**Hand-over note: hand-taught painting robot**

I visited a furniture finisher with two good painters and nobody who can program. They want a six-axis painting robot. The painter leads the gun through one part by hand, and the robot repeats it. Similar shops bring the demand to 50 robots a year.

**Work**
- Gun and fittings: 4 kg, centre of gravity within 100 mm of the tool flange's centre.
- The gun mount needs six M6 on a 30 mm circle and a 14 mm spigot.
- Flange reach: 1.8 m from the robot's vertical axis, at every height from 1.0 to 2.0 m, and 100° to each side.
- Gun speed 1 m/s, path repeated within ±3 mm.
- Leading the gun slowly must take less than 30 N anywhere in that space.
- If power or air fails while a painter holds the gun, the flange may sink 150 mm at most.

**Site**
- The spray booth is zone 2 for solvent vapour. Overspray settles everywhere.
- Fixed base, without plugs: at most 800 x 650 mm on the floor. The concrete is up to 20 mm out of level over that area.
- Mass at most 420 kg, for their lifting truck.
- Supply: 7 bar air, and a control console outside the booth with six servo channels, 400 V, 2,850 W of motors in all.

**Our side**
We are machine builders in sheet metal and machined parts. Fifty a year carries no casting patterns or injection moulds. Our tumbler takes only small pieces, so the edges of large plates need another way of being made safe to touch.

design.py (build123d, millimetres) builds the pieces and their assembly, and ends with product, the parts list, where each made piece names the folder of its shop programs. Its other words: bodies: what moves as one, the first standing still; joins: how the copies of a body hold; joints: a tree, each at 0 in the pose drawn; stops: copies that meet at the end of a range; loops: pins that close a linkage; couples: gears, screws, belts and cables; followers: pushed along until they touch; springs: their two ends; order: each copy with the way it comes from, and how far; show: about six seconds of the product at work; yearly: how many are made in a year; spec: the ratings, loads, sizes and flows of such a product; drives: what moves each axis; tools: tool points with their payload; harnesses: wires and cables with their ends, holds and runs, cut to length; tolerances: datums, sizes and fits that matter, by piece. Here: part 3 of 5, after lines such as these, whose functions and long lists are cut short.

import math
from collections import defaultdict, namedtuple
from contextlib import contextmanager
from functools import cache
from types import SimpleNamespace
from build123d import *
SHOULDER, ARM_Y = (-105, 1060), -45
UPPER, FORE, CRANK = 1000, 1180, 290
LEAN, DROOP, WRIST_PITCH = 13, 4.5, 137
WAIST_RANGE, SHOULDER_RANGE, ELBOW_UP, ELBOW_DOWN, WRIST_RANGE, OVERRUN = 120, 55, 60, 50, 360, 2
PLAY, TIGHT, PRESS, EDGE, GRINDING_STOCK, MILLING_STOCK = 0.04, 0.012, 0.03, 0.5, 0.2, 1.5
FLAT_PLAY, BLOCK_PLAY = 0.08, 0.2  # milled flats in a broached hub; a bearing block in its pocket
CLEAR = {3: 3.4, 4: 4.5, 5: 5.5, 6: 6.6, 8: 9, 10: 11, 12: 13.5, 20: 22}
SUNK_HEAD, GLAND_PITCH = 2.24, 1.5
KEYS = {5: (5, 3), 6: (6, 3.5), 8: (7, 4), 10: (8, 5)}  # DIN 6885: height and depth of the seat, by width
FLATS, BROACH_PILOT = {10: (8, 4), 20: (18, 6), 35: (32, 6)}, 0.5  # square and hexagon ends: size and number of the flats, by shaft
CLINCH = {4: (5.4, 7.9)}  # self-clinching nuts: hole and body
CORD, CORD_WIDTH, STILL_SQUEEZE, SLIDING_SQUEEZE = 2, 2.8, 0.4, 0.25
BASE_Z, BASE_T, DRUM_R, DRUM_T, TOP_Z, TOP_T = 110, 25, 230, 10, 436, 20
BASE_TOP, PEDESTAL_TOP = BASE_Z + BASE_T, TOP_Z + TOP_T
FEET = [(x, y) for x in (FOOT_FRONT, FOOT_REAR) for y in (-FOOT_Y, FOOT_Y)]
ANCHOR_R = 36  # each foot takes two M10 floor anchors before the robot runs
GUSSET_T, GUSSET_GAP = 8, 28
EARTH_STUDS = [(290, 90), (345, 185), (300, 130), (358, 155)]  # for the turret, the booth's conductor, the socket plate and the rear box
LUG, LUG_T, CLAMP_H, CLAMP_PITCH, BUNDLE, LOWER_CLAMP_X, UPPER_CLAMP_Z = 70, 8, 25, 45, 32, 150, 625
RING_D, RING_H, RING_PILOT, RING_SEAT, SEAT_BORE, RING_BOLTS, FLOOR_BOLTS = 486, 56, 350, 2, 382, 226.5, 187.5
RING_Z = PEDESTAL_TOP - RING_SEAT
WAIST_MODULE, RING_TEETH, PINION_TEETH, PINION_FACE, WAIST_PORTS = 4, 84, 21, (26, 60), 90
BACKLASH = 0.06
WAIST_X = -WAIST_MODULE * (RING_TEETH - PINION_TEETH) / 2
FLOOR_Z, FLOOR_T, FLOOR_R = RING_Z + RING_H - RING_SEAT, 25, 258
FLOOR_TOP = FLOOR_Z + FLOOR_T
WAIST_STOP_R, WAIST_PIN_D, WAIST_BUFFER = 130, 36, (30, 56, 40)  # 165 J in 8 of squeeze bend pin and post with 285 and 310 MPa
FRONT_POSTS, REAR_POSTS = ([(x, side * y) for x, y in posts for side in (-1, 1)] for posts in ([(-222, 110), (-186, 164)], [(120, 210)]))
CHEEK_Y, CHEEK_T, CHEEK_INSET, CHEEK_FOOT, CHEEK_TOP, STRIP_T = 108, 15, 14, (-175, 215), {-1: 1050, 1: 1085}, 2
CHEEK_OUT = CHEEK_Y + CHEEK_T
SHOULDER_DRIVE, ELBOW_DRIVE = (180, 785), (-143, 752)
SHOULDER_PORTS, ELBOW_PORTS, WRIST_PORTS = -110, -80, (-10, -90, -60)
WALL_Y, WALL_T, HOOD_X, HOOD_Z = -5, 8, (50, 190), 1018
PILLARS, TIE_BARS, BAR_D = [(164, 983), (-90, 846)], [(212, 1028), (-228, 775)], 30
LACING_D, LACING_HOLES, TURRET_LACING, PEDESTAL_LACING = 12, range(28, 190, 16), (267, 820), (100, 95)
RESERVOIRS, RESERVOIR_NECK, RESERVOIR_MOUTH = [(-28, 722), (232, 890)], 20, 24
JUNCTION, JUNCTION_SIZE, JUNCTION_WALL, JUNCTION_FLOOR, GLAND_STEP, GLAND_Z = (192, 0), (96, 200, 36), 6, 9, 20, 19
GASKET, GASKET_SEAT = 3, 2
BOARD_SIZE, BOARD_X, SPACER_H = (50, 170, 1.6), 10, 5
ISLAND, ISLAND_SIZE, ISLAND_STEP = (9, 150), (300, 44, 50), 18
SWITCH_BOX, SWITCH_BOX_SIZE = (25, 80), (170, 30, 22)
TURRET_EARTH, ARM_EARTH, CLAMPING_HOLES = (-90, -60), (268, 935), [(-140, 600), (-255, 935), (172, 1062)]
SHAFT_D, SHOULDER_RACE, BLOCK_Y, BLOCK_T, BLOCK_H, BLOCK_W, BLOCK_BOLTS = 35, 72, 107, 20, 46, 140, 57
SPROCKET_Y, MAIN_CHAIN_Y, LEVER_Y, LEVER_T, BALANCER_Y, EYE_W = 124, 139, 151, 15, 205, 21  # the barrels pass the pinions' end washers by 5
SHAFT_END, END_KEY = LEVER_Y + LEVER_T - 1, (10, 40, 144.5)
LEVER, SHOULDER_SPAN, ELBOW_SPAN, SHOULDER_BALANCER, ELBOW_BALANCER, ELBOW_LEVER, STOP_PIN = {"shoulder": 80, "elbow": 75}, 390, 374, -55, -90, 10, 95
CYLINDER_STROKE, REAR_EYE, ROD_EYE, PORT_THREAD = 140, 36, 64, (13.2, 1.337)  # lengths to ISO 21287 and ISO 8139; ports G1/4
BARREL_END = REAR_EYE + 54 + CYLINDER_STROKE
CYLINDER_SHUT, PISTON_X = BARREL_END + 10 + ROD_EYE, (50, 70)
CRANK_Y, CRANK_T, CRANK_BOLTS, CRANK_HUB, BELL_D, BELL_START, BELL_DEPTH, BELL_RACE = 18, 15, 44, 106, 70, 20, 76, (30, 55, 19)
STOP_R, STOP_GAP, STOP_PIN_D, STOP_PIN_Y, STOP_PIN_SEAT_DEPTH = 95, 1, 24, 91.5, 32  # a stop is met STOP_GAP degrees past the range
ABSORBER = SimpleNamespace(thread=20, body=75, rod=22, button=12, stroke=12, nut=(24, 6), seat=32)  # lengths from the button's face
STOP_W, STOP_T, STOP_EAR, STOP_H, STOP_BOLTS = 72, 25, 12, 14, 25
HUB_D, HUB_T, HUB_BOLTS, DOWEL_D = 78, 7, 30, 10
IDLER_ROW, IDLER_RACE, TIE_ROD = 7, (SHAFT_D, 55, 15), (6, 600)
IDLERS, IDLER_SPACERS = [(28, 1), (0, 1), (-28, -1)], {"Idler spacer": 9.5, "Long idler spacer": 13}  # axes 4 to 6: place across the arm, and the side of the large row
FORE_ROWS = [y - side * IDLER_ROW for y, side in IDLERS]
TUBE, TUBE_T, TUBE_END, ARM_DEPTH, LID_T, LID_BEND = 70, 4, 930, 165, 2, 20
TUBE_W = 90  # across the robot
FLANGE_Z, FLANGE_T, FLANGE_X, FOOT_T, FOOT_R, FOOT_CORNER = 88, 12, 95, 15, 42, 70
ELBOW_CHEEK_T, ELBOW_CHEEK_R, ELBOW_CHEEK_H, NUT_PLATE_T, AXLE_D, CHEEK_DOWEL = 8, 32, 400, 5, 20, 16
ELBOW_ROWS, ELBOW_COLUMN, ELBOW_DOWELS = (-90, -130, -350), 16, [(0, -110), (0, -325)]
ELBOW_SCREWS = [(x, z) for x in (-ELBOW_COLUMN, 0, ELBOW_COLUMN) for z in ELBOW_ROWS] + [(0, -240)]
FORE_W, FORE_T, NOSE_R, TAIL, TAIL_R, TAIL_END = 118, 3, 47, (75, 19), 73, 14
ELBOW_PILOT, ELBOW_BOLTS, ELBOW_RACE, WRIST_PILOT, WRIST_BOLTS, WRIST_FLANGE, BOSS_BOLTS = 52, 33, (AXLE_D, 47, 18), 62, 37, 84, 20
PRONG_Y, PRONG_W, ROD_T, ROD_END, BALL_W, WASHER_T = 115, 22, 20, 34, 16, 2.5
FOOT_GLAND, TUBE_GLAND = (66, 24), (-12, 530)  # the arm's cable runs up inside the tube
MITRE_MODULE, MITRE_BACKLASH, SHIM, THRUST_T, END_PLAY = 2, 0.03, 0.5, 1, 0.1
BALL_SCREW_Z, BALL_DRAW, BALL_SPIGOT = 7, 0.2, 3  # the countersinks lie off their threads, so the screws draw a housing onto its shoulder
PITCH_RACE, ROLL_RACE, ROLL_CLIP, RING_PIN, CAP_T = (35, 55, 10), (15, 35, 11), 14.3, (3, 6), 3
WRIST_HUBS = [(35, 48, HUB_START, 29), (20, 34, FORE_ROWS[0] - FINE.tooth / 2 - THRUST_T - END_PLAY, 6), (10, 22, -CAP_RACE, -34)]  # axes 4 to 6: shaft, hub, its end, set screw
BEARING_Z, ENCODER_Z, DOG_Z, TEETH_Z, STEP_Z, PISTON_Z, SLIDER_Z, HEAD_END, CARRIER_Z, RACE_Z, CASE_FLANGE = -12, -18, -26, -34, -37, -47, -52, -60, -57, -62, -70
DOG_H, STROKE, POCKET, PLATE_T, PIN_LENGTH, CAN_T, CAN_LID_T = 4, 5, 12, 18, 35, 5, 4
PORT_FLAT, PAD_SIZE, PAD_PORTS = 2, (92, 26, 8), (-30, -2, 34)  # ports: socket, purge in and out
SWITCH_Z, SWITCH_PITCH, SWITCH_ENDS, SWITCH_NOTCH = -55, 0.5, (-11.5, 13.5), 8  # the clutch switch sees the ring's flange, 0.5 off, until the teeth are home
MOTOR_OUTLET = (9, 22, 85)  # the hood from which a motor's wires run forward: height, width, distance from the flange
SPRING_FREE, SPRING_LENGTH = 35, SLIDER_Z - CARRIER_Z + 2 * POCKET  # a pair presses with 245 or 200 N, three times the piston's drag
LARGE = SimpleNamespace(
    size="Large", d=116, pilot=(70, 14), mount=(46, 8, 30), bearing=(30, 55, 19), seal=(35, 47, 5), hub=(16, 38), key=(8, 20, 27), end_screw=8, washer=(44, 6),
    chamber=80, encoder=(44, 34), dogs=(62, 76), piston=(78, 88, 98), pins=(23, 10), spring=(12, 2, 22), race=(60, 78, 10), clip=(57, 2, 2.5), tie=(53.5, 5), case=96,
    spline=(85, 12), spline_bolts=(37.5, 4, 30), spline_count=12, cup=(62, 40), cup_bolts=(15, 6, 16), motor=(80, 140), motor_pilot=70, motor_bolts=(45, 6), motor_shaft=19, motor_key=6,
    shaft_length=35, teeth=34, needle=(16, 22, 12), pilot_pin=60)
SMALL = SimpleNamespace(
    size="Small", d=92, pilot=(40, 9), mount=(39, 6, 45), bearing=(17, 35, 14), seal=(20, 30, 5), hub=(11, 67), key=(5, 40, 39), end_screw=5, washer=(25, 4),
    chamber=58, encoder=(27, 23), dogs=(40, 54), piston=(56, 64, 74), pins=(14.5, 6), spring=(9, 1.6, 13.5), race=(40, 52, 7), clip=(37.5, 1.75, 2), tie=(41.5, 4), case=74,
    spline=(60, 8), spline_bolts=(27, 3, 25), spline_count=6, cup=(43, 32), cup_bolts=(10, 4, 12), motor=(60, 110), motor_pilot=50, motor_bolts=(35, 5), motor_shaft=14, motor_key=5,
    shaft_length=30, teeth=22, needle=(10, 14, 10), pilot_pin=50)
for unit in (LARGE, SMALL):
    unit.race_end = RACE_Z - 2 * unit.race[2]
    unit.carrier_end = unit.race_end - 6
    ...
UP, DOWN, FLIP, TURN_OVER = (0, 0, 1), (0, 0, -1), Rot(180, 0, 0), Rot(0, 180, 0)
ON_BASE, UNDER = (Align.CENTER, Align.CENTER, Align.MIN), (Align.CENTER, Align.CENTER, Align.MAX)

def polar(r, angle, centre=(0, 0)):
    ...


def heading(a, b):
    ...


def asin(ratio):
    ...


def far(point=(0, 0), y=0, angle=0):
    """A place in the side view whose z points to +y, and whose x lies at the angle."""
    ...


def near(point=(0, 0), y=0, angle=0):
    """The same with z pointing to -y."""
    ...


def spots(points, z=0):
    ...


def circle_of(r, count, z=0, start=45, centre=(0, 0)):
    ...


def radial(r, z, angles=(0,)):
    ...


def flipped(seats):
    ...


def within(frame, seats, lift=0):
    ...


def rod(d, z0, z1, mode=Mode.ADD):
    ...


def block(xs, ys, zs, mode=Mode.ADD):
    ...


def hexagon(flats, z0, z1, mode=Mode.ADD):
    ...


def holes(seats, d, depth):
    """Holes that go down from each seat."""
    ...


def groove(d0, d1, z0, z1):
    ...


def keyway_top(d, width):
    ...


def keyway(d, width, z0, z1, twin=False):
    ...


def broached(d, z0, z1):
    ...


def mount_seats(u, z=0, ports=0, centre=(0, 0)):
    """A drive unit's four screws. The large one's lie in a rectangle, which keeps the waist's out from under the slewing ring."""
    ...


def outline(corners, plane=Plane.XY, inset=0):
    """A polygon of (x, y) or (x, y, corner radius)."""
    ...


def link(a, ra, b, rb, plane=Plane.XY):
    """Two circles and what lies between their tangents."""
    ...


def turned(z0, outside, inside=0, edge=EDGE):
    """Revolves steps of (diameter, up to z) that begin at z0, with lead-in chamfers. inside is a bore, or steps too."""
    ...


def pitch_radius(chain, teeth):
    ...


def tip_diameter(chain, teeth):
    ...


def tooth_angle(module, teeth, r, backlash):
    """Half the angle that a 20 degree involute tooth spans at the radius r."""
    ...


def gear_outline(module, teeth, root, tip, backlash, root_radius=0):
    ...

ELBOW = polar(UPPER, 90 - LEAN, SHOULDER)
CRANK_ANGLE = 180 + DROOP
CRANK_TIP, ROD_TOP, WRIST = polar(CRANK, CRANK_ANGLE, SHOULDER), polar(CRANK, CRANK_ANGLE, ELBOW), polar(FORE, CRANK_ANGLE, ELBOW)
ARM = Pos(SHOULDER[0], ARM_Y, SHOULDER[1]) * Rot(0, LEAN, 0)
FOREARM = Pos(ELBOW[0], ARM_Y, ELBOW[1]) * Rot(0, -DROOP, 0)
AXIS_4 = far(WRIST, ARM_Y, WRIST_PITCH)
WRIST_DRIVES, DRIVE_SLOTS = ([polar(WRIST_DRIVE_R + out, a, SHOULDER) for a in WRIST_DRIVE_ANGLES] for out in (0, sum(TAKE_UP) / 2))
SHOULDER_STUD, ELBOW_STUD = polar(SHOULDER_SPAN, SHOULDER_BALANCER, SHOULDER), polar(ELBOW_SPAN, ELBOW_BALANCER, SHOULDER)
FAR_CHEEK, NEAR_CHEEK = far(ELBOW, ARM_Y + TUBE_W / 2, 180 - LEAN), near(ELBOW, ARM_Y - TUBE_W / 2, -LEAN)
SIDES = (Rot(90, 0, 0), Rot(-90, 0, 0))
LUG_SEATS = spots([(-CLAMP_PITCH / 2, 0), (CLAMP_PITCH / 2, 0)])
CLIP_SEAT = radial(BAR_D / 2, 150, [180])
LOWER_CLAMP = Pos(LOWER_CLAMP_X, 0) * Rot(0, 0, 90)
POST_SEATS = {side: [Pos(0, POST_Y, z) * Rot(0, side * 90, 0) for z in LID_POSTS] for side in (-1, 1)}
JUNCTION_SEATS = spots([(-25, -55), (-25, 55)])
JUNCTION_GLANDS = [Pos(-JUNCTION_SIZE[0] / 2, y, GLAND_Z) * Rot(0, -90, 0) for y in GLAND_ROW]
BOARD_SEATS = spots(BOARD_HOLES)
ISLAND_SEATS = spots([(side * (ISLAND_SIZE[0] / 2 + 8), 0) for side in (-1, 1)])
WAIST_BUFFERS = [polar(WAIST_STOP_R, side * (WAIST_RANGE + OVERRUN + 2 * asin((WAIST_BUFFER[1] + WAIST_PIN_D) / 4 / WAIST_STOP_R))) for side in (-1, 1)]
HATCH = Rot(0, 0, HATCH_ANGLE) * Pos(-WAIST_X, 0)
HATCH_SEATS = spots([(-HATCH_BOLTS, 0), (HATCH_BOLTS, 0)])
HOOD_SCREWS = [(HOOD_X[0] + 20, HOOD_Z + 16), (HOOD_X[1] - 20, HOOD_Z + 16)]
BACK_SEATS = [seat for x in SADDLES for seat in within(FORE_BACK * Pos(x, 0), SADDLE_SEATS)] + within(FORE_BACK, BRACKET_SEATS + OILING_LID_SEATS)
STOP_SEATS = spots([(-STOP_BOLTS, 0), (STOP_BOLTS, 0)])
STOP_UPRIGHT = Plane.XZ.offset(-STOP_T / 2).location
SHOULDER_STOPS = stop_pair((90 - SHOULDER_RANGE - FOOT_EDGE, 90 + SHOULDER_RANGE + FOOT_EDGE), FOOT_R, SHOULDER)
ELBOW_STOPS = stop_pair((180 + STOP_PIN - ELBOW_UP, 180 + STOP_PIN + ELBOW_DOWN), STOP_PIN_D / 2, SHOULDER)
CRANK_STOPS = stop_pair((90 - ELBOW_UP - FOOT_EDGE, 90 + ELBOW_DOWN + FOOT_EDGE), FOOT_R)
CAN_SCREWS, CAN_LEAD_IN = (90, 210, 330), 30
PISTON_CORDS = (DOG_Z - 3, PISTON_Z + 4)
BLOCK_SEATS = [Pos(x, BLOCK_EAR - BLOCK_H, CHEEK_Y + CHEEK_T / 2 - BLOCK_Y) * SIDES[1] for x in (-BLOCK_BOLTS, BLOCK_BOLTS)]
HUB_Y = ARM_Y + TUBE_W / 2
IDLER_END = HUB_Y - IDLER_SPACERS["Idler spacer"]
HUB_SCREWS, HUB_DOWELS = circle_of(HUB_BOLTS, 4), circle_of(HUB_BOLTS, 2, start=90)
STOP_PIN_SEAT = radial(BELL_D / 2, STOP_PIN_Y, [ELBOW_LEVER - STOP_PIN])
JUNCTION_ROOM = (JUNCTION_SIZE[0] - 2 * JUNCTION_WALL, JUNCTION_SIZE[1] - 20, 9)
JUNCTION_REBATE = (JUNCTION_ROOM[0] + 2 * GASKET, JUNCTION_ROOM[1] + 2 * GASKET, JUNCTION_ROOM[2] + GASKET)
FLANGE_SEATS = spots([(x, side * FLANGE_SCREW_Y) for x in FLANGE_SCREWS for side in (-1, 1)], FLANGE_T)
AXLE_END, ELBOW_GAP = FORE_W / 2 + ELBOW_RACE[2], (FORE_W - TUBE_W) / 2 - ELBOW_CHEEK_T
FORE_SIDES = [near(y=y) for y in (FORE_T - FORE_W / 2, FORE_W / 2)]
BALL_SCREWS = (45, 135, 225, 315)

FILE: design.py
def make_sunk_screw(m, length):
    with BuildPart() as screw:
        revolve(outline([(0, -length), (m / 2, -length), (m / 2, (1 - SUNK_HEAD) * m / 2), (SUNK_HEAD * m / 2, 0), (0, 0)], Plane.XZ), Axis.Z)
        hexagon(0.6 * m, -0.4 * m, 0, Mode.SUBTRACT)
    return screw.part


def make_set_screw(m, length):
    with BuildPart() as screw:
        turned(-length, [(m, 0)])
        hexagon(m / 2, -m / 2, 0, Mode.SUBTRACT)
    return screw.part


def make_nut(m, flats, height):
    with BuildPart() as nut:
        hexagon(flats, 0, height)
        rod(m, 0, height, Mode.SUBTRACT)
    return nut.part


def make_clinch_nut(m):
    with BuildPart() as nut:
        turned(-0.9, list(zip(CLINCH[m], (0, 2))), m, edge=0)
    return nut.part


def make_lid_gasket():
    """Drawn free; the lid squeezes it by a third."""
    with BuildPart() as gasket:
        with BuildSketch():
            RectangleRounded(*JUNCTION_REBATE)
            RectangleRounded(*JUNCTION_ROOM, mode=Mode.SUBTRACT)
        extrude(amount=GASKET)
    return gasket.part


def make_ring(bore, d, width, edge=0):
    """A washer, bush or pin."""
    with BuildPart() as ring:
        turned(0, [(d, width)], bore, edge)
    return ring.part


def make_inner_ring(bore, d, width):
    return make_ring(bore, bore + 0.32 * (d - bore), width, 0.3)


def make_outer_ring(bore, d, width):
    """With the rolling elements and seals, which stand back from the faces."""
    lip = d - 0.32 * (d - bore)
    with BuildPart() as ring:
        turned(0, [(d, width)], [(lip, 0.5), (bore + 0.32 * (d - bore) + 0.1, width - 0.5), (lip, width)], 0.3)
    return ring.part


def make_lip_seal(bore, d, width):
    with BuildPart() as seal:
        turned(0, [(d + PLAY, width)], [(bore - PLAY, width - 2), (bore + 1, width)])
        groove(bore + 2, d - 3, 0, width - 1.5)
    return seal.part


def make_circlip(bore, d, width):
    with BuildPart() as clip:
        turned(0, [(d, width)], bore, edge=0)
        block((0, d), (-0.1 * d, 0.1 * d), (0, width), Mode.SUBTRACT)
    return clip.part


def make_o_ring(bore):
    with BuildPart() as ring:
        Torus((bore + CORD) / 2, CORD / 2)
    return ring.part


def make_key(width, length):
    with BuildPart() as key:
        with BuildSketch():
            SlotOverall(length - 0.2, width)
        extrude(amount=KEYS[width][0])
    return key.part


def make_square_key(width, length):
    with BuildPart() as key:
        Box(length, width, KEYS[width][0], align=ON_BASE)
    return key.part


def make_levelling_foot():
    with BuildPart() as foot:
        revolve(outline([(0, 0), (50, 0), (50, 14), (48, 16), (23, 16), (17, 26), (0, 26)], Plane.XZ), Axis.Z)
        holes(circle_of(ANCHOR_R, 2, 16), CLEAR[10], 16)
        rod(20, 10, 26, Mode.SUBTRACT)
    return foot.part


def make_levelling_stud():
    with BuildPart() as stud:
        turned(10, [(20, 195)], edge=1)
        hexagon(24, 26, 40)
    return stud.part


def make_slewing_outer():
    with BuildPart() as ring:
        turned(0, [(RING_D, RING_H - 11)], [(415, 19), (424.1, 35), (415, RING_H - 11)])
        holes(circle_of(RING_BOLTS, 12, RING_H - 11, 15), CLEAR[10], RING_H)
    return ring.part


def make_slewing_inner():
    r = WAIST_MODULE * RING_TEETH / 2
    with BuildPart() as ring:
        turned(6, [(413, 19.05), (424, 34.95), (413, RING_H)], [(2 * (r - 0.9 * WAIST_MODULE), RING_H - 2 * RING_SEAT), (RING_PILOT, RING_H)], edge=0)
        chamfer(ring.faces().sort_by(Axis.Z)[-1].inner_wires()[0].edges(), EDGE)
        extrude(gear_outline(WAIST_MODULE, RING_TEETH, r - 1.25 * WAIST_MODULE, r + 1.25 * WAIST_MODULE, -BACKLASH).rotate(Axis.Z, (180 + WAIST_PORTS * PINION_TEETH) / RING_TEETH), RING_H, dir=UP, mode=Mode.SUBTRACT)
        holes(circle_of(FLOOR_BOLTS, 12, RING_H, 0), 10, 22)
    return ring.part


def make_motor_stator(u):
    (side, length), (height, width, back) = u.motor, MOTOR_OUTLET
    with BuildPart() as motor:
        Box(side, side, length, align=UNDER)
        chamfer(motor.edges().filter_by(Axis.Z), 0.3 * side)
        Box(side, side, 8, align=UNDER)
        block((0, side / 2 + height), (-width / 2, width / 2), (-back - width, -back))
        rod(u.d - 2 * CAN_T - 2, -length, 0, Mode.INTERSECT)
        turned(0, [(u.motor_pilot - PLAY, 2.5)])
        holes(circle_of(u.motor_bolts[0], 4), CLEAR[u.motor_bolts[1]], 8)
        rod(u.motor_shaft + 0.1, 8 - length, 3, Mode.SUBTRACT)
        rod(side / 2 + 1, -length / 2 - 0.1, -14.9, Mode.SUBTRACT)
    return motor.part


def make_motor_rotor(u):
    side, length = u.motor
    with BuildPart() as rotor:
        turned(10 - length, [(u.motor_shaft, -length / 2), (side / 2, -15), (u.motor_shaft, u.shaft_length)])
        block((0, keyway_top(u.motor_shaft, u.motor_key) - 0.3), (-u.motor_key / 2, u.motor_key / 2), (PLATE_T - 4, u.shaft_length - 1))
        holes([Pos(0, 0, u.shaft_length)], 5, 12)
    return rotor.part


def make_circular_spline(u):
    with BuildPart() as spline:
        turned(0, [(u.spline[0] - PLAY, u.spline[1])], u.cup[0] + 0.2)
        holes(circle_of(u.spline_bolts[0], u.spline_count, u.spline[1], 0), CLEAR[u.spline_bolts[1]], u.spline[1])
    return spline.part


def make_flexspline(u):
    d, length = u.cup
    with BuildPart() as cup:
        turned(0, [(d, length - 2), (0.65 * d, length), (u.needle[0] + 2 - PLAY, length + 3)], [(d - 2, length - 6), (0, length + 3)], 0.3)
        holes(circle_of(u.cup_bolts[0], 8, length, 22.5), CLEAR[u.cup_bolts[1]], 6)
    return cup.part


def make_wave_generator(u):
    """Its hub is bored so deep that the cam lies in the circular spline when the motor's shaft bottoms."""
    floor = u.shaft_length - PLATE_T
    with BuildPart() as cam:
        turned(-4, [(u.motor_shaft + 10, 0.5), (u.cup[0] - 2.1, u.spline[1]), (u.motor_shaft + 10, floor + 3)], [(u.motor_shaft + PLAY, floor), (CLEAR[5], floor + 3)])
        keyway(u.motor_shaft, u.motor_key, -4, floor)
    return cam.part


def make_encoder_stator(u):
    """Its metal housing clamps the output bearing's outer ring; its loose wires lie beside the flat."""
    with BuildPart() as stator:
        turned(-10, [(u.chamber - 4, 0)], u.encoder[0] + 1)
        split(bisect_by=Plane.YZ.offset(u.encoder_flat), keep=Keep.BOTTOM)
        holes(circle_of(u.encoder[1], 2, 0, 90), CLEAR[3], 10)
    return stator.part


def make_encoder_rotor(u):
    with BuildPart() as rotor:
        turned(DOG_Z - BEARING_Z, [(u.encoder[0], -1), (u.bearing[0] + 5, 0)], u.bearing[0] + PLAY)
    return rotor.part


def make_gland(m, cable):
    with BuildPart() as gland:
        turned(-6, [(m, 5), (m + 3, 20)], edge=1)
        hexagon(m + 3, 0, 3.5)
        rod(cable, -6, 20, Mode.SUBTRACT)
    return gland.part


def make_air_fitting():
    with BuildPart() as fitting:
        turned(-4, [(5, 0), (8, 16)], 2.5)
        hexagon(9, 0, 4)
        rod(2.5, 0, 4, Mode.SUBTRACT)
    return fitting.part


def make_clutch_switch():
    with BuildPart() as switch:
        turned(SWITCH_ENDS[0], [(5, SWITCH_ENDS[1])], edge=0.3)
        hexagon(7, 0, 2.5)
    return switch.part


def make_panel_fitting(m, d, height, bore):
    """A socket or hose coupling that screws into a plate."""
    with BuildPart() as fitting:
        turned(-10, [(m, 0), (d, height)])
        hexagon(m + 5, 0, 5)
        rod(d - 4, 8, height, Mode.SUBTRACT)
        if bore:
            rod(bore, -10, height, Mode.SUBTRACT)
    return fitting.part


ANGLED_MOUTH, LOCK_MOUTH, PILOT_MOUTH, ENCODER_MOUTH = radial(22, 16)[0], radial(24, 14)[0], Pos(0, 12) * radial(24, 14)[0], 13


def make_angled_fitting(m, d, height, mouth):
    """A socket or valve whose head swivels on its threaded foot."""
    with BuildPart() as fitting:
        turned(-7, [(m, 0), (d, height)], edge=1)
        hexagon(d + 1, 0, 4)
        with Locations(mouth):
            rod(17, -mouth.position.X, 0)
    return fitting.part


def make_lock_valve():
    with BuildPart() as valve:
        add(make_angled_fitting(PORT_THREAD[0], 19, 26, LOCK_MOUTH))
        with Locations(PILOT_MOUTH):
            rod(8, -PILOT_MOUTH.position.X, 0)
    return valve.part


def make_cable_clamp():
    with BuildPart() as clamp:
        Box(CLAMP_PITCH + 19, 30, 2 * CLAMP_H - 6, align=ON_BASE)
        holes([Pos(0, 15, CLAMP_H) * SIDES[1]], BUNDLE, 30)
        holes(flipped(LUG_SEATS), CLEAR[6], 2 * CLAMP_H)
    return clamp.part


CLIP_EYE = Pos(-13, 0, 6) * SIDES[1]


def make_cable_clip():
    with BuildPart() as clip:
        block((-13, 6), (-5, 5), (0, 2.4))
        with Locations(CLIP_EYE):
            rod(11.6, -5, 5)
            rod(9, -5, 5, Mode.SUBTRACT)
        rod(CLEAR[4], 0, 3, Mode.SUBTRACT)
    return clip.part


def make_board_spacer():
    with BuildPart() as spacer:
        hexagon(5.5, 0, SPACER_H)
        rod(3, -4.5, 0)
        holes([Pos(0, 0, SPACER_H)], 3, 4)
    return spacer.part


def make_earth_stud():
    with BuildPart() as stud:
        rod(6, -9, 10)
        rod(11, 0, 1)
        hexagon(10, 1, 6)
    return stud.part


*ISLAND_PORTS, PURGE_SWITCH = spots([((k - 7.5) * ISLAND_STEP, 0) for k in range(16)], ISLAND_SIZE[2] + 6)
SWITCH_BOX_PORTS = spots([((k - 3.5) * ISLAND_STEP, 0) for k in range(8)], SWITCH_BOX_SIZE[2] + 4)
SWITCH_BOX_SEATS = spots([(side * (SWITCH_BOX_SIZE[0] / 2 - 6), 0) for side in (-1, 1)])
ISLAND_SOCKET = Pos(118, -ISLAND_SIZE[1] / 2 - 8, 42) * SIDES[0]


def make_valve_island():
    with BuildPart() as island:
        Box(*ISLAND_SIZE, align=ON_BASE)
        Box(ISLAND_SIZE[0] + 32, ISLAND_SIZE[1], 6, align=ON_BASE)
        holes(flipped(ISLAND_SEATS), CLEAR[6], 6)
        with Locations(*ISLAND_PORTS, PURGE_SWITCH):
            rod(16, -6, 0)
        with Locations(ISLAND_SOCKET):
            rod(12, -8, 0)
    return island.part


def make_switch_box():
    with BuildPart() as box:
        Box(*SWITCH_BOX_SIZE, align=ON_BASE)
        holes(flipped(SWITCH_BOX_SEATS), CLEAR[4], SWITCH_BOX_SIZE[2])
        with Locations(*SWITCH_BOX_PORTS):
            rod(12, -4, 0)
    return box.part


def make_reservoir():
    with BuildPart() as vessel:
        revolve(outline([(0, 0), (40, 0, 12), (40, 120, 25), (0, 120)], Plane.XZ), Axis.Z)
        turned(-RESERVOIR_MOUTH, [(17, -CHEEK_T), (RESERVOIR_NECK, 1)])
    return vessel.part


CYLINDER_PORTS = [Pos(x, 48) * SIDES[1] for x in (REAR_EYE + 11, BARREL_END - 11)]


def make_cylinder_barrel():
    """Bore 80; it lies along x from its rear eye."""
    with BuildPart() as barrel:
        block((REAR_EYE, BARREL_END), (-48, 48), (-48, 48))
        chamfer(barrel.edges().filter_by(Axis.X), 14)
        block((0, REAR_EYE), (-17, 17), (-EYE_W / 2 + 0.1, EYE_W / 2 - 0.1))
        rod(34, -EYE_W / 2 + 0.1, EYE_W / 2 - 0.1)
        holes(CYLINDER_PORTS, PORT_THREAD[0], 9)
        rod(16, -EYE_W, EYE_W, Mode.SUBTRACT)
        with Locations(Rot(0, 90, 0)):
            rod(80, PISTON_X[0], PISTON_X[1] + CYLINDER_STROKE, Mode.SUBTRACT)
            rod(20.1, PISTON_X[1], BARREL_END, Mode.SUBTRACT)
    return barrel.part


def make_cylinder_rod():
    with BuildPart() as piston:
        with Locations(Rot(0, -90, 0)):
            rod(20, 12, CYLINDER_SHUT - PISTON_X[1])
            rod(22, 22, ROD_EYE)
            rod(79.9, *[CYLINDER_SHUT - x for x in PISTON_X])
        rod(40, -EYE_W / 2 + 0.1, EYE_W / 2 - 0.1)
        rod(16, -EYE_W, EYE_W, Mode.SUBTRACT)
    return piston.part


def make_rod_end():
    """DIN ISO 12240-4, bore 12; its shank points to +x."""
    with BuildPart() as eye:
        turned(-6.5, [(32, 6.5)], edge=1)
        with Locations(Rot(0, 90, 0)):
            rod(12, 13, 54)
        Sphere(11.15, mode=Mode.SUBTRACT)
    return eye.part


def make_rod_end_ball():
    with BuildPart() as ball:
        Sphere(11.1)
        Box(30, 30, BALL_W, mode=Mode.INTERSECT)
        rod(12.02, -BALL_W, BALL_W, Mode.SUBTRACT)
    return ball.part


def make_chain(chain, teeth, other_teeth, span, turnbuckle=False, tie_rods=False):
    radii = pitch_radius(chain, teeth), pitch_radius(chain, other_teeth)
    slope = asin((radii[0] - radii[1]) / span)
    runs = [Rot(0, 0, -side * slope) * Pos(span / 2, side * radii[0]) * Rot(0, 90, 0) for side in (1, -1)]

    def loop(grown):
        return link((0, 0), radii[0] + grown, (span, 0), radii[1] + grown)

    with BuildPart() as part:
        extrude(loop(chain.plate / 2), chain.outer / 2, both=True)
        extrude(loop(-chain.plate / 2), chain.outer / 2, both=True, mode=Mode.SUBTRACT)
        for x, count in ((0, teeth), (span, other_teeth)):
            holes([Pos(x, 0, chain.inner / 2)], tip_diameter(chain, count) + 0.2, chain.inner)
        if tie_rods:
            with Locations(*runs):
                Cylinder(chain.outer, TIE_ROD[1], mode=Mode.SUBTRACT)
                Cylinder(TIE_ROD[0] / 2, TIE_ROD[1] + chain.pitch)
        if turnbuckle:
            with Locations(runs[0]):
                Cylinder(0.55 * chain.outer, 40)
    return part.part


def make_mitre_gear(gear):
    """The pitch cone's apex is the origin; the teeth are those of the back cone, tapering toward it."""
    m, cone = MITRE_MODULE, MITRE_MODULE * gear.teeth / math.sqrt(2)
    toe = 1 - gear.face / cone

    def on_cone(share, height):
        return polar(share * height, -45, polar(share * cone, 45))

    def gap(share):
        flank = [polar(r, 180 * m / 2 / cone - tooth_angle(m, 2 * cone / m, r, MITRE_BACKLASH)) for r in (cone - 1.25 * m, cone, cone + 1.1 * m)]
        sides = [[(on_cone(share, x - cone)[0], side * share * y, on_cone(share, x - cone)[1]) for x, y in flank] for side in (1, -1)]
        return Wire([Edge.make_three_point_arc(*sides[0]), Edge.make_line(sides[0][2], sides[1][2]), Edge.make_three_point_arc(*sides[1][::-1]), Edge.make_line(sides[1][0], sides[0][0])])

    front, heel = on_cone(toe, -1.8 * m), on_cone(1, -2.2 * m)
    recess = [(0, gear.recess), (12, gear.recess), (12, front[1])] if gear.recess else [(0, front[1])]
    hub = [(gear.hub / 2, heel[1]), (gear.hub / 2, gear.back - 2), (gear.bore / 2 + 3, gear.back - 2), (gear.bore / 2 + 3, gear.back), (0, gear.back)]
    with BuildPart() as wheel:
        revolve(outline([*recess, front, on_cone(toe, m), on_cone(1, m), heel, *hub], Plane.XZ), Axis.Z)
        with PolarLocations(0, gear.teeth, 180 / gear.teeth):
            add(Solid.make_loft([gap(toe - 0.05), gap(1.05)], ruled=True), mode=Mode.SUBTRACT)
        broached(gear.bore, 0, gear.back)
    return wheel.part

# ---------------------------------------------------------------- layout, in the order of assembly
BEARINGS = {"3006": LARGE.bearing, "3003": SMALL.bearing, "6812": LARGE.race, "6808": SMALL.race, "6207": (SHAFT_D, SHOULDER_RACE, SPROCKET_Y - BLOCK_Y), "6907": PITCH_RACE,
            "3907": IDLER_RACE, "4204": ELBOW_RACE, "6904": (20, 37, 9), "6902": (15, 28, 7), "6202": ROLL_RACE}
places, bodies, place_of = defaultdict(list), defaultdict(list), {}
joins, joints, couples, loops, stops, followers, springs, drives, benches = [], [], [], [], [], [], [], [], [[]]


def point(place, offset=(0, 0, 0)):
    return [round(v, 3) for v in (place * Pos(*offset)).position]


def direction(place, way=UP):
    return [round(v, 6) for v in (place * Pos(*way)).position - place.position]


def put(piece, place, body):
    """Adds a copy, and gives its name."""
    places[piece].append(place)
    name = f"{piece}-{len(places[piece])}"
    place_of[name] = place
    bodies[body].append(name)
    return name


def step(names, place, way=UP, travel=60, then=None, **more):
    """then is a second move outward, for a place that is shut in."""
    move = more or ({"from": direction(place, way), "travel": travel} if benches[-1] else {})
    if then:
        move = {"path": [direction(place, Vector(way) * travel), then]}
    benches[-1].append({"put": names, **move})


def fit(piece, place, body, way=UP, travel=60, then=None, **joined):
    """Adds a copy that comes in from its own direction way; press="Pin-1" and the like join it."""
    name = put(piece, place, body)
    step([name], place, way, travel, then)
    joins.extend([name, other, kind] for kind, other in joined.items())
    return name


def fit_all(piece, seats, body, way=UP, travel=40, then=None, **joined):
    """The same for several copies; those that come from one side share a step."""
    names, sides = [put(piece, seat, body) for seat in seats], defaultdict(list)
    for name in names:
        sides[tuple(direction(place_of[name], way))].append(name)
        joins.extend([name, other, kind] for kind, other in joined.items())
    for together in sides.values():
        step(together, place_of[together[0]], way, travel, then)
    return names


def screws(kind, m, length, seats, body, then=None):  # all are of class 10.9, with a polyamide locking patch
    return fit_all(f"{kind} screw M{m}x{length}", seats, body, travel=length + 2, then=then)


@contextmanager
def group(name, place, way=UP, travel=60, **more):
    """What is fitted inside is built aside, and then put on as one."""
    benches.append([])
    yield
    steps = benches.pop()
    benches[-1].append({"group": name, "steps": steps})
    step(["@" + name], place, way, travel, **more)


def bearing(number, place, inner_body, outer_body, way=UP, travel=30, shaft=None, housing=None):
    rings = put(f"Bearing {number} inner", place, inner_body), put(f"Bearing {number} outer", place, outer_body)
    step(list(rings), place, way, travel)
    joins.extend([ring, seat, "press"] for ring, seat in zip(rings, (shaft, housing)) if seat)
    return rings


def spindle(piece, number, place, ends, body, host, housing, travel=60):
    """A wrist shaft in two bearings. It is pressed into the front one while a tube through the empty rear seat backs the inner ring.
    The rear one follows under a sleeve that bears on both its rings, with the shaft's head and the housing on the anvil."""
    rear, front = ends
    inner, _ = bearing(number, place * Pos(0, 0, front - BEARINGS[number][2]), body, host, housing=housing)
    shaft = fit(piece, place, body, travel=travel, press=inner)
    bearing(number, place * Pos(0, 0, rear), body, host, DOWN, shaft=shaft, housing=housing)
    return shaft


def key(shaft, d, width, length, z, body, twin):
    seats = within(place_of[shaft], radial(d / 2 - KEYS[width][1], z, (0, 180) if twin else (0,)))
    way, travel = ((math.copysign(1, -z), 0, 0), length + 5) if twin else (UP, 10)
    fit_all(f"Key {width}x{length}", seats, body, way, travel, press=shaft)


def with_nuts(piece, place, body, m, seats):
    """A sheet, and the nuts that are pressed into its back under these seats."""
    sheet = fit(piece, place, body)
    fit_all(f"Clinch nut M{m}", flipped(seats), body, travel=5, press=sheet)
    return sheet


def end_stops(seats, body, then=None):
    """Stop blocks that stand on these seats, each with its shock absorber."""
    for k, seat in enumerate(seats, 1):
        with group(f"{body} stop {k}", seat):
            fit("Stop block", seat * STOP_UPRIGHT, body)
            fit("Shock absorber", seat * STOP_UPRIGHT * Pos(0, STOP_H, STOP_T), body, travel=ABSORBER.body)
        fit_all("Cap screw M10x25", within(seat, STOP_SEATS, STOP_EAR), body, travel=60, then=then)


def end_washer(u, place, body):
    fit(f"{u.size} end washer", place, body, travel=30)
    screws("Sunk", u.end_screw, 20 if u is LARGE else 12, [place * Pos(0, 0, u.washer[1])], body)


def joint(name, on, place, moves=None, kind="hinge", **more):
    joints.append({"name": name, "type": kind, "on": on, "moves": moves or name, "at": point(place), "axis": direction(place), **more})


def chain(piece, start, end, y, body, follows, drive, between):
    name = put(piece, far(start, y, heading(start, end)), body)
    step([name], None, in_place="threaded")
    couples.append({"follows": follows, "drive": drive, "between": between, "belt": name})
    return name


def drive_unit(axis, u, at, host, ratio, rated, peak, speed):
    """Motor, strain wave set, tooth clutch and joint encoder in one sealed case."""
    output, carrier, clutch, piston, rotor = (f"{axis} {word}" for word in ("output", "carrier", "clutch", "piston", "rotor"))
    size, reducer = u.size, f"{u.size} {ratio} to 1"
    front, race, needle = ("3006", "6812", "HK1612") if u is LARGE else ("3003", "6808", "HK1010")

    def z(height):
        return at * Pos(0, 0, height)

    def from_behind(r, count, height, start=45):
        return within(at, flipped(circle_of(r, count, height, start)))

    with group(f"{axis} drive", at, DOWN, 330):
        head = fit(f"{size} drive head", at, host)
        inner, _ = bearing(front, z(BEARING_Z), output, host, DOWN, 70, housing=head)
        encoder = [put(f"{size} encoder stator", z(BEARING_Z), host), put(f"{size} encoder rotor", z(BEARING_Z), output)]
        step(encoder, at, DOWN)
        screws("Cap", 3, 16, from_behind(u.encoder[1], 2, BEARING_Z - 10, 90), host)
        encoder_socket = fit("Encoder socket", at * radial(u.flat, ENCODER_Z)[0], host, travel=15)
        with group(f"{axis} piston", at, DOWN):
            ram = fit(f"{size} ring piston", at, piston)
            for bore, height, way in zip(u.piston[1:], PISTON_CORDS, (UP, DOWN)):
                cord = fit(f"O-ring {bore - 2 * CORD}x2", z(height), piston, way, 10, snap=ram)  # O-rings are stretched into their grooves
        shaft = fit(f"{size} output shaft", at, output, DOWN, 120, press=inner)
        joins.append([encoder[1], shaft, "glue"])
        fit(f"{size} pilot pin", z(u.pilot_z), output, DOWN, press=shaft)
        fit(f"{size} seal sleeve", z(BEARING_Z + u.bearing[2]), output, press=shaft)
        fit(f"{size} lip seal", z(u.pilot[1] - u.seal[2]), host, press=head)
        with group(f"{axis} case", at, DOWN):
            case = fit(f"{size} drive case", at, host)
            with group(f"{axis} carrier", at):
                hub = fit(f"{size} clutch carrier", at, carrier)
                fit(f"Needle bearing {needle}", z(CARRIER_Z - u.needle[2]), carrier, press=hub)
                fit_all(f"{size} guide pin", within(at, circle_of(u.pins[0], 4, TEETH_Z - DOG_H - 1 - PIN_LENGTH)), carrier, glue=hub)  # set in retaining compound, with the clutch ring as their gauge
                for k in (1, 2):
                    bearing(race, z(RACE_Z - k * u.race[2]), carrier, host, DOWN, shaft=hub)
                fit(f"Circlip {u.race[0]}", z(u.race_end - u.clip[1] - 0.05), carrier, DOWN, 15, snap=hub)  # the rings are wound into their grooves
            fit(f"Bore circlip {u.race[1]}", z(RACE_Z + 0.05), host, travel=30, snap=case)
            cup = fit(f"{reducer} flexspline", z(u.gear_end), carrier, DOWN)
            screws("Cap", *u.cup_bolts[1:], from_behind(u.cup_bolts[0], 8, u.carrier_end - 6, 22.5), carrier)
            fit(f"{reducer} circular spline", z(u.gear_end), host, DOWN)
            for spring in fit_all(f"{size} clutch spring", within(at, circle_of(u.spring[2], 2, CARRIER_Z - POCKET, 90)), carrier):
                springs.append({"copy": spring, "from": [carrier, point(place_of[spring])], "to": [clutch, point(place_of[spring], (0, 0, SPRING_LENGTH))]})
            with group(f"{axis} clutch", at):
                ring = fit(f"{size} clutch ring", at, clutch)
                fit_all(f"{size} guide bush", within(at, circle_of(u.pins[0], 4, SLIDER_Z)), clutch, DOWN, press=ring)
        screws("Cap", u.tie[1], 20, from_behind(u.tie[0], 4, CASE_FLANGE), host)
        plate = fit(f"{size} motor plate", at, host, DOWN)  # the faces from here to the head have flange sealant
        screws("Cap", *u.spline_bolts[1:], from_behind(u.spline_bolts[0], u.spline_count, u.motor_z + 8, 0), host)
        fit(f"O-ring {u.can_seal - 2 * CORD}x2", z(u.motor_z + 4), host, DOWN, 10, snap=plate)
        with group(f"{axis} motor", at, DOWN):
            motor = [put(f"{size} motor stator", z(u.motor_z), host), put(f"{size} motor rotor", z(u.motor_z), rotor)]
            step(motor, at)
            cam = fit(f"{reducer} wave generator", z(u.gear_end), rotor)
            screws("Cap", 5, 12, [z(u.motor_z + u.shaft_length + 3)], rotor)
        screws("Cap", u.motor_bolts[1], 16, from_behind(u.motor_bolts[0], 4, u.motor_z - 8), host)
        with group(f"{axis} can", at, DOWN, 180):
            can = fit(f"{size} motor can", at, host)
            fit(f"{size} can lid", z(u.can_end - CAN_LID_T), host, DOWN, weld=can)
            pad = fit("Port pad", at * radial(u.flat, u.pad_z)[0], host, weld=can)
        screws("Button", 4, 10, within(at, radial(u.d / 2, u.can_screw_z, CAN_SCREWS)), host)
        socket, *purge = within(place_of[pad], spots([(x, 0) for x in PAD_PORTS], PAD_SIZE[2]))
        ports = {"encoder_socket": encoder_socket,
                 "clutch_port": fit("Air fitting", at * radial(u.flat, STEP_Z - 2)[0], host, travel=15),
                 "clutch_switch": fit("Clutch switch", at * radial(u.flat, SWITCH_Z)[0], host, travel=15),
                 "motor_socket": fit("Drive socket", socket * Rot(0, 0, SOCKET_TURNS[axis]), host, travel=15),
                 "purge_ports": fit_all("Air fitting", purge, host, travel=15)}
    for name in (output, carrier, rotor):
        joint(name, host, z({output: 0, carrier: RACE_Z, rotor: u.motor_z}[name]))
    joint(piston, host, z(STEP_Z) * FLIP, kind="slide", range=[0, STROKE], holds_by=[cord, head])
    joint(clutch, carrier, z(SLIDER_Z) * FLIP, kind="slide", range=[0, SLIDER_Z - CARRIER_Z])
    stops.extend([{"joint": piston, "at": 0, "between": [ram, head]}, {"joint": piston, "at": STROKE, "between": [ram, case]}])
    followers.append({"joint": clutch, "between": [ring, ram], "toward": -1})
    couples.append({"follows": carrier, "drive": output, "ratio": 1, "between": [ring, shaft]})  # only in replay: for teaching, air parts the teeth
    couples.append({"follows": rotor, "drive": carrier, "ratio": -ratio, "between": [cam, cup], "unit": True})
    drives.append({"joint": axis, "by": motor, "rated": rated, "peak": peak, "speed": speed, "brake": True, **({"with": COUPLED[axis]} if axis in COUPLED else {})})
    return SimpleNamespace(u=u, at=at, shaft=shaft, output=output, motor=motor[0], encoder=encoder[0], **ports)


def pinion(unit, piece):
    key(unit.shaft, unit.u.bearing[0], *unit.u.key, unit.output, twin=unit.u is LARGE)
    name = fit(piece, unit.at, unit.output, travel=55)
    end_washer(unit.u, unit.at * Pos(0, 0, unit.u.hub[1]), unit.output)
    return name


def idlers(centre, word, on):
    """Three double idlers, each followed by a spacer, slid on from the near side."""
    found, half = [], IDLER_RACE[2] / 2
    for axis, (y, side), spacer in zip(WRIST_AXES, IDLERS, ("Long idler spacer", "Long idler spacer", "Idler spacer")):
        name, place = f"{axis} {word} idler", (far if side > 0 else near)(centre, ARM_Y + y)
        with group(name, far(), DOWN, 160):
            found.append(fit("Double idler", place, name))
            bearing("3907", place * Pos(0, 0, -half), "upper arm", name, DOWN, housing=found[-1])
        fit(spacer, far(centre, ARM_Y + y - half - IDLER_SPACERS[spacer]), "upper arm", DOWN, 160)
        joint(name, on, far(centre, ARM_Y + y))
    return found


def mitre(gear, place, shaft, body):
    """A mitre gear with its apex at the place. Its thrust seats it on a shim on the shoulder of its shaft's flats.
    A dry build picks the shim, from 0.3 to 0.7, for 0.06 of backlash; then retaining compound fills the flats' play."""
    fit(f"Mitre shim {gear.bore}", place * Pos(0, 0, gear.back), body, DOWN, 30)
    return fit(f"Mitre gear z{gear.teeth}", place, body, DOWN, 30, glue=shaft)


def ball_housing(piece, ball, place, body):
    fit(piece, place, body)
    screws("Sunk", 4, 10, within(place, radial(ball.neck / 2 + BALL_DRAW, ball.start + BALL_SCREW_Z, BALL_SCREWS)), body)


def wrist_sprocket(axis, body, **way_in):
    """Its set screw is tightened through the open belly."""
    shaft, _, end, z = WRIST_HUBS[axis - 4]
    row, word = FORE_ROWS[axis - 4], WRIST_AXES[axis - 4]
    place = AXIS_4 * Pos(0, 0, row) * (Pos() if end > row else FLIP)
    with group(f"{word} sprocket", AXIS_4, DOWN, 100, **way_in):
        name = fit(f"{word.title()} sprocket", place, body)
        screws("Set", 4, 4, within(place, radial((FLATS[shaft][0] - FLAT_PLAY) / 2 + 4, abs(z - row), [90])), body)
    return name


def rod_end(place, ball_body):
    step([put("Rod end", place, "rod"), put("Rod end ball", place, ball_body)], place, (-1, 0, 0), 30)
    fit("Thin nut M12", place * Pos(ROD_END - 6, 0) * Rot(0, 90, 0), "rod", travel=30)


WRIST_AXES = ("pitch", "yaw", "roll")
AXES = ("waist", "shoulder", "elbow", *WRIST_AXES)
COUPLED = dict(zip(AXES[2:], AXES[1:]))  # a wrist motor turns with every joint from the shoulder to its own
SOCKET_TURNS = dict(zip(AXES, (-100, -120, -170, -165, -165, -165)))  # each motor socket is swivelled toward its cable

# Pedestal and waist
base_plate = fit("Base plate", Pos(0, 0, BASE_Z), "base")
drum = fit("Drum", Pos(0, 0, BASE_TOP), "base", travel=90, weld=base_plate)
for foot in FEET[:2]:
    for y in (-GUSSET_GAP, GUSSET_GAP + GUSSET_T):
        gusset = fit("Gusset", Rot(0, 0, heading((0, 0), foot)) * near((math.sqrt(DRUM_R ** 2 - GUSSET_GAP ** 2), BASE_TOP), y), "base", (1, 0, 0), 150, weld=base_plate)
        joins.append([gusset, drum, "weld"])
top_plate = fit("Top plate", Pos(0, 0, TOP_Z), "base", weld=drum)
fit_all("Buffer post", spots(WAIST_BUFFERS, PEDESTAL_TOP), "base", weld=top_plate)
lacing_bars = [fit("Lacing bar", Pos(*PEDESTAL_LACING, TOP_Z) * Rot(0, 0, 85) * FLIP, "base", (-1, 0, 0), 40, [350, 0, 0])]
screws("Button", 5, 30, spots([PEDESTAL_LACING], PEDESTAL_TOP), "base")
units = {"waist": drive_unit("waist", LARGE, Pos(WAIST_X, 0, TOP_Z) * Rot(0, 0, WAIST_PORTS), "base", 50, 200, 490, 120)}
screws("Button", 8, 35, within(units["waist"].at, mount_seats(LARGE, TOP_T)), "base")
waist_pinion = pinion(units["waist"], "Waist pinion")
for post in places["Buffer post"]:
    fit("Waist buffer", post, "base")
    end_washer(LARGE, post * Pos(0, 0, WAIST_BUFFER[2]), "base")
slewing = [put("Slewing ring outer", Pos(0, 0, RING_Z), "base"), put("Slewing ring inner", Pos(0, 0, RING_Z), "turret")]
step(slewing, Pos())
screws("Cap", 10, 60, circle_of(RING_BOLTS, 12, RING_Z + RING_H - 11, 15), "base")
joint("waist", "base", Pos(0, 0, RING_Z + RING_H / 2), "turret", range=[-WAIST_RANGE, WAIST_RANGE])
couples.append({"follows": "waist output", "drive": "waist", "ratio": RING_TEETH / PINION_TEETH, "between": [waist_pinion, slewing[1]]})

# Turret
upper_lug = Plane.YZ.offset(-CLAMP_H - LUG_T).location * Pos(0, UPPER_CLAMP_Z)
with group("turret frame", Pos()):
    floor = fit("Turret floor", Pos(0, 0, FLOOR_Z), "turret")
    fit("Clamp lug", upper_lug, "turret", (0, 1, 0), weld=floor)
    for piece, y, stud in (("Left cheek", -CHEEK_Y, near(SHOULDER_STUD, -CHEEK_OUT)), ("Right cheek", CHEEK_OUT, far(ELBOW_STUD, CHEEK_OUT))):
        fit("Balancer stud", stud, "turret", weld=fit(piece, near(y=y), "turret", (0, 1, 0), weld=floor))
    fit("Waist stop pin", Pos(WAIST_STOP_R, 0, FLOOR_Z), "turret", DOWN, weld=floor)
floor_seats = circle_of(FLOOR_BOLTS, 12, FLOOR_TOP - 11, -60)
for seats, side in ((floor_seats[:6], 1), (floor_seats[6:], -1)):
    fit_all("Cap screw M10x30", seats, "turret", travel=125, then=[side * 600, 0, 0])
fit("Hatch lid", HATCH * Pos(0, 0, FLOOR_TOP), "turret")
screws("Button", 5, 10, within(HATCH, HATCH_SEATS, FLOOR_TOP + STRIP_T), "turret")
earth_studs, cable_clamps = [], []
for body, clamp, seat in (("base", LOWER_CLAMP * Pos(0, 0, BASE_TOP), Pos(*EARTH_STUDS[0], BASE_TOP)), ("turret", upper_lug * Pos(0, 0, LUG_T), Pos(*TURRET_EARTH, FLOOR_TOP))):
    cable_clamps.append(fit("Cable clamp", clamp, body, travel=30))
    screws("Cap", 6, 50, within(clamp, LUG_SEATS, 2 * CLAMP_H - 6), body)
    earth_studs.append(fit("Earth stud", seat, body, travel=12))
arm_earth = fit("Earth stud", near(ARM_EARTH, CHEEK_Y, 90), "turret", travel=12)
junction, island = Pos(*JUNCTION, FLOOR_TOP), Pos(*ISLAND, FLOOR_TOP)
board = junction * Pos(BOARD_X, 0, JUNCTION_FLOOR + SPACER_H)
junction_box = fit("Junction box", junction, "turret")
fit("Lid gasket", junction * Pos(0, 0, JUNCTION_SIZE[2] - GASKET_SEAT), "turret", glue=junction_box)
fit_all("Sealing washer", within(junction, JUNCTION_SEATS, JUNCTION_FLOOR), "turret")
screws("Button", 6, 20, within(junction, JUNCTION_SEATS, JUNCTION_FLOOR + 1), "turret")
junction_glands = fit_all("Gland M12", within(junction, JUNCTION_GLANDS), "turret", travel=15)
fit_all("Board spacer", within(board, BOARD_SEATS, -SPACER_H), "turret")
fit("Junction board", board, "turret")
screws("Cap", 3, 5, within(board, BOARD_SEATS, BOARD_SIZE[2]), "turret")
fit("Valve island", island, "turret", (0, 1, 0), 200)
screws("Cap", 6, 16, within(island, ISLAND_SEATS, 6), "turret")
switch_box = fit("Switch box", Pos(*SWITCH_BOX, FLOOR_TOP), "turret")
screws("Cap", 4, 30, within(place_of[switch_box], SWITCH_BOX_SEATS, SWITCH_BOX_SIZE[2]), "turret")
for posts, way in ((FRONT_POSTS, -300), (REAR_POSTS, 600)):
    fit_all("Skirt post", spots(posts, FLOOR_TOP), "turret", travel=14, then=[way, 0, 0])
fit_all("Tie bar", [far(p, -CHEEK_Y, 90) for p in TIE_BARS], "turret", (1, 0, 0), 280)
cable_clip = fit("Cable clip", places["Tie bar"][0] * CLIP_SEAT[0], "turret", travel=20)
screws("Button", 4, 10, within(places["Tie bar"][0], CLIP_SEAT, 2.4), "turret")
fit_all("Wall pillar", [far(p, -CHEEK_Y) for p in PILLARS], "turret")
screws("Cap", 12, 35, [near(p, -CHEEK_OUT) for p in TIE_BARS + PILLARS] + [far(p, CHEEK_OUT) for p in TIE_BARS], "turret")
fit("Drive wall", near(y=WALL_Y), "turret", DOWN)
screws("Cap", 12, 25, [far(p, WALL_Y) for p in PILLARS], "turret")
end_stops([near(y=-CHEEK_Y) * stop * TURN_OVER for stop in SHOULDER_STOPS] + within(near(y=CHEEK_Y), ELBOW_STOPS), "turret", [0, 0, 200])
pinions = {}
# Motor and gearing could give pitch 24 / 50 N m, yaw 18 / 38 and roll 12 / 25; the amplifiers' current limits keep them to the wrist's ratings
for axis, centre, ports in zip(WRIST_AXES, WRIST_DRIVES, WRIST_PORTS):
    units[axis] = drive_unit(axis, SMALL, near(centre, WALL_Y, ports), "turret", 50, *((19, 40) if axis == "pitch" else (9, 13.5)), 540)
    screws("Button", 6, 20, within(units[axis].at, mount_seats(SMALL, WALL_T)), "turret", [-150, 0, 400] if axis == "roll" else None)
    pinions[axis] = pinion(units[axis], f"{axis.title()} pinion")
for axis, at in (("shoulder", near(SHOULDER_DRIVE, -CHEEK_Y, SHOULDER_PORTS)), ("elbow", far(ELBOW_DRIVE, CHEEK_Y, ELBOW_PORTS))):
    units[axis] = drive_unit(axis, LARGE, at, "turret", 100, 170, 400, 120)
    screws("Button", 8, 30, within(at, mount_seats(LARGE, CHEEK_T)), "turret")
    pinions[axis] = pinion(units[axis], "Main pinion")

fit("Chain hood", Pos(), "turret", (0, 1, 0))
screws("Button", 5, 10, [far(p, STRIP_T - CHEEK_Y) for p in HOOD_SCREWS], "turret")
lacing_bars.append(fit("Lacing bar", far(TURRET_LACING, -CHEEK_Y, 180), "turret", (-1, 0, 0), 150))
screws("Button", 5, 30, [near(TURRET_LACING, -CHEEK_OUT), far(TURRET_LACING, CHEEK_OUT)], "turret")
reservoirs = fit_all("Reservoir", [near(p, -CHEEK_OUT) for p in RESERVOIRS], "turret")

# Shoulder: the whole stack is built on the bench and lowered onto the cheeks
lever_angles = {"shoulder": SHOULDER_BALANCER - LEAN, "elbow": CRANK_ANGLE + ELBOW_LEVER}
with group("shoulder stack", Pos(), travel=150):
    shoulder_shaft = fit("Shoulder shaft", far(SHOULDER, 0, lever_angles["shoulder"]), "upper arm")
    far_foot = fit("Arm foot", far(SHOULDER, HUB_Y, 90 - LEAN), "upper arm", travel=110)
    for dowel in fit_all("Hub dowel", within(place_of[far_foot], HUB_DOWELS, -HUB_T), "upper arm", press=shoulder_shaft):
        joins.append([dowel, far_foot, "press"])
    screws("Cap", 6, 16, within(place_of[far_foot], HUB_SCREWS, FOOT_T - 6), "upper arm")
    arm_glands = [fit("Arm gland", place_of[far_foot] * Pos(*FOOT_GLAND, FOOT_T), "upper arm")]
    shoulder_idlers = idlers(SHOULDER, "shoulder", "upper arm")
    fit("Arm foot", near(SHOULDER, ARM_Y - TUBE_W / 2, 90 - LEAN), "upper arm", travel=90)
    fit("Shim 35x45x2", far(SHOULDER, -BLOCK_Y), "upper arm", DOWN, 70)
    with group("crank", far(), travel=95):
        bell = far(SHOULDER, 0, lever_angles["elbow"])
        crank_shaft = fit("Crank shaft", bell, "crank")
        fit("Crank", far(SHOULDER, CRANK_Y, CRANK_ANGLE), "crank", DOWN)
        screws("Cap", 8, 25, within(bell, circle_of(CRANK_BOLTS, 6, CRANK_Y + CRANK_T + 12, ELBOW_LEVER + 30)), "crank")
        fit("Stop pin", bell * STOP_PIN_SEAT[0] * Pos(0, 0, -STOP_PIN_SEAT_DEPTH), "crank")
        end_stops([far(SHOULDER, CRANK_Y, CRANK_ANGLE) * stop * TURN_OVER for stop in CRANK_STOPS], "crank")
        bearing("3006", far(SHOULDER, BELL_DEPTH - BELL_RACE[2]), "upper arm", "crank", DOWN, 90, shoulder_shaft, crank_shaft)
        fit("Crank spacer", far(SHOULDER, BELL_START + BELL_RACE[2]), "upper arm", DOWN)
        bearing("3006", far(SHOULDER, BELL_START), "upper arm", "crank", DOWN, 30, shoulder_shaft, crank_shaft)
    for side, body in ((-1, "upper arm"), (1, "crank")):
        place = far(SHOULDER, BLOCK_Y, 180) if side > 0 else near(SHOULDER, -BLOCK_Y)
        with group(f"{body} block", place, travel=70):
            bearing("6207", place, body, "turret", DOWN, housing=fit("Bearing block", place, "turret"))
# The pockets put the blocks in line; along the shaft they find their own place, so that no bearing is preloaded
screws("Cap", 10, 40, [seat for place in places["Bearing block"] for seat in within(place, BLOCK_SEATS)], "turret")
joint("shoulder", "turret", far(SHOULDER, ARM_Y), "upper arm", range=[-SHOULDER_RANGE - LEAN, SHOULDER_RANGE - LEAN], after={"elbow": LEAN + DROOP + ELBOW_UP - SHOULDER_RANGE})
joint("crank", "turret", far(SHOULDER, BLOCK_Y))
# The wrist's chains are threaded open and shut by connecting links, whose clips pass the next row by 1.3. Their 300 N of tension keep both runs
# taut up to 22, 16 and 11 N m. Pitch pulls with 520 N, 1100 at its peak, where they endure 2100; the gun's weight moves the spray spot by under 2.5.
for axis, row, idler, centre in zip(WRIST_AXES, FORE_ROWS, shoulder_idlers, WRIST_DRIVES):
    chain("Turret chain", SHOULDER, centre, ARM_Y + row, "turret", f"{axis} output", f"{axis} shoulder idler", [pinions[axis], idler])

# Main chains and balancers. With the payload, weight asks 207 N m of the shoulder and 161 of the elbow; the cylinders,
# at 5.8 and 4.25 bar, give 200 and 160.
# Each breathes through a 7 bore hose and a relieving regulator that draws on a reservoir: a stroke of 1 m/s loses under 1 N m in the hose.
# The valve in its port is held open through a pilot hose of its own, and shuts under 6.2 bar, before a fading supply can lower either cylinder's pressure.
# A stop vents the pilots and the clutches; so does the loss of AIR_OK, which needs 6.5 bar of supply and both balancer lines within 0.4 of their setting.
lock_valves = {}
for axis, side, face, shaft, body, centre, stud, port in (("shoulder", -1, near, shoulder_shaft, "upper arm", SHOULDER_DRIVE, SHOULDER_STUD, CYLINDER_PORTS[1] * Rot(0, 0, 180)),
                                                          ("elbow", 1, far, crank_shaft, "crank", ELBOW_DRIVE, ELBOW_STUD, CYLINDER_PORTS[0] * Rot(0, 0, 135))):
    hub = face(SHOULDER, 0, lever_angles[axis])
    tip = polar(LEVER[axis], lever_angles[axis], SHOULDER)
    key(shaft, SHAFT_D, *END_KEY[:2], side * END_KEY[2], body, twin=True)
    sprocket = fit("Main sprocket", hub, body)
    chain(f"{axis.title()} chain", SHOULDER, centre, side * MAIN_CHAIN_Y, "turret", f"{axis} output", axis if side < 0 else body, [pinions[axis], sprocket])
    with group(f"{axis} lever", hub):
        fit("Lever pin", face(tip, side * (LEVER_Y + LEVER_T)), body, weld=fit("Balance lever" if side < 0 else "Elbow lever", hub * Pos(0, 0, LEVER_Y), body))
    end_washer(LARGE, hub * Pos(0, 0, LEVER_Y + LEVER_T), body)
    barrel, eye = (face(p, side * BALANCER_Y, heading(stud, tip)) for p in (stud, tip))
    with group(f"{axis} balancer", barrel):
        step([put("Cylinder barrel", barrel, f"{axis} cylinder"), put("Cylinder rod", eye, f"{axis} cylinder rod")], barrel)
        lock_valves[axis] = fit("Lock valve", barrel * port, f"{axis} cylinder", travel=15)
    end_washer(SMALL, barrel * Pos(0, 0, EYE_W / 2 + 0.2), "turret")
    end_washer(SMALL, eye * Pos(0, 0, EYE_W / 2 + 0.2), body)
    joint(f"{axis} cylinder", "turret", barrel)
    joint(f"{axis} cylinder rod", f"{axis} cylinder", barrel * Pos(BARREL_END - 10, 0) * Rot(0, 90, 0), kind="slide", range=[round(CYLINDER_SHUT + out - math.dist(stud, tip), 1) for out in (0, CYLINDER_STROKE)])
    loops.append({"between": [f"{axis} cylinder rod", body], "at": point(eye), "axis": [0, 1, 0]})

# Upper arm
with group("upper arm", ARM):
    arm_flange = fit("Arm flange", ARM * Pos(0, 0, FLANGE_Z), "upper arm")
    arm_tube = fit("Arm tube", ARM, "upper arm", weld=arm_flange)
    fit_all("Cover post", within(ARM, POST_SEATS[-1] + POST_SEATS[1], TUBE / 2), "upper arm", weld=arm_tube)
    arm_glands.append(fit("Arm gland", ARM * far(TUBE_GLAND, TUBE_W / 2), "upper arm"))
    for piece, place in (("Saddle cheek", FAR_CHEEK), ("Elbow cheek", NEAR_CHEEK)):
        inside = place * Pos(0, 0, -TUBE_T - NUT_PLATE_T)
        nut_plate = fit("Nut plate", inside, "upper arm", (0, 1, 0), ELBOW_CHEEK_H)
        dowels = fit_all("Cheek dowel", within(place, spots(ELBOW_DOWELS, ELBOW_CHEEK_T - CHEEK_DOWEL)), "upper arm", press=arm_tube)
        elbow_cheek = fit(piece, place, "upper arm")
        joins.extend([dowel, other, "press"] for dowel in dowels for other in (nut_plate, elbow_cheek))
        screws("Sunk", 5, 20, within(place, spots(ELBOW_SCREWS, ELBOW_CHEEK_T)), "upper arm")
screws("Cap", 6, 25, within(ARM * Pos(0, 0, FLANGE_Z), FLANGE_SEATS), "upper arm")
with group("elbow stack", ARM, travel=90):
    fit("Elbow sleeve", far(ELBOW, ARM_Y - TUBE_W / 2), "upper arm")
    fit("Idler spacer", far(ELBOW, IDLER_END), "upper arm")
    elbow_idlers = idlers(ELBOW, "elbow", "upper arm")

# Forearm, elbow and rod
walls = {x: [FOREARM * Pos(-x, 0, 0) * side * Pos(0, 0, FORE_W / 2) for side in SIDES] for x in (0, CRANK, FORE)}
with group("forearm", ARM, travel=120):
    back = with_nuts("Forearm back", FOREARM, "forearm", 4, within(FOREARM, BACK_SEATS, -FORE_T))
    fore_sides = []
    for k, (piece, side) in enumerate(zip(("Forearm side", "Forearm hub side"), FORE_SIDES)):
        with group(f"forearm side {k + 1}", walls[0][k]):
            seats = within(walls[0][k], circle_of(ELBOW_BOLTS, 4, -FORE_T)) + within(walls[CRANK][k], circle_of(BOSS_BOLTS, 4, -FORE_T))
            fore_sides.append(with_nuts(piece, FOREARM * side, "forearm", 4, seats))
        joins.append([fore_sides[-1], back, "weld"])
fit("Elbow axle", near(ELBOW, ARM_Y), "upper arm", travel=120)
fit_all("Elbow spacer", within(Pos(), walls[0], -ELBOW_GAP), "upper arm")
for k, wall in enumerate(walls[0], 1):
    with group(f"elbow bearing {k}", wall):
        bearing("4204", wall, "upper arm", "forearm", housing=fit("Elbow flange", wall, "forearm"))
    screws("Button", 4, 12, within(wall, circle_of(ELBOW_BOLTS, 4, 7)), "forearm")
for wall in walls[0]:
    end_washer(SMALL, wall * Pos(0, 0, AXLE_END - FORE_W / 2), "upper arm")
for axis, (y, side), lower, upper in zip(WRIST_AXES, IDLERS, shoulder_idlers, elbow_idlers):
    chain("Upper arm chain", SHOULDER, ELBOW, ARM_Y + y + side * IDLER_ROW, "upper arm", f"{axis} shoulder idler", f"{axis} elbow idler", [lower, upper])
for side, piece in ((-1, "Front chain cover"), (1, "Rear chain cover")):
    fit(piece, ARM, "upper arm", (side, 0, 0), 70, [-350, 0, -110] if side < 0 else None)
    screws("Button", 4, 8, within(ARM, POST_SEATS[side], ARM_DEPTH / 2), "upper arm")
for wall in walls[CRANK]:
    fit("Pin boss", wall, "forearm")
    screws("Button", 4, 12, within(wall, circle_of(BOSS_BOLTS, 4, 7)), "forearm")
fit("Rod pin", near(ROD_TOP, ARM_Y), "forearm", travel=220)
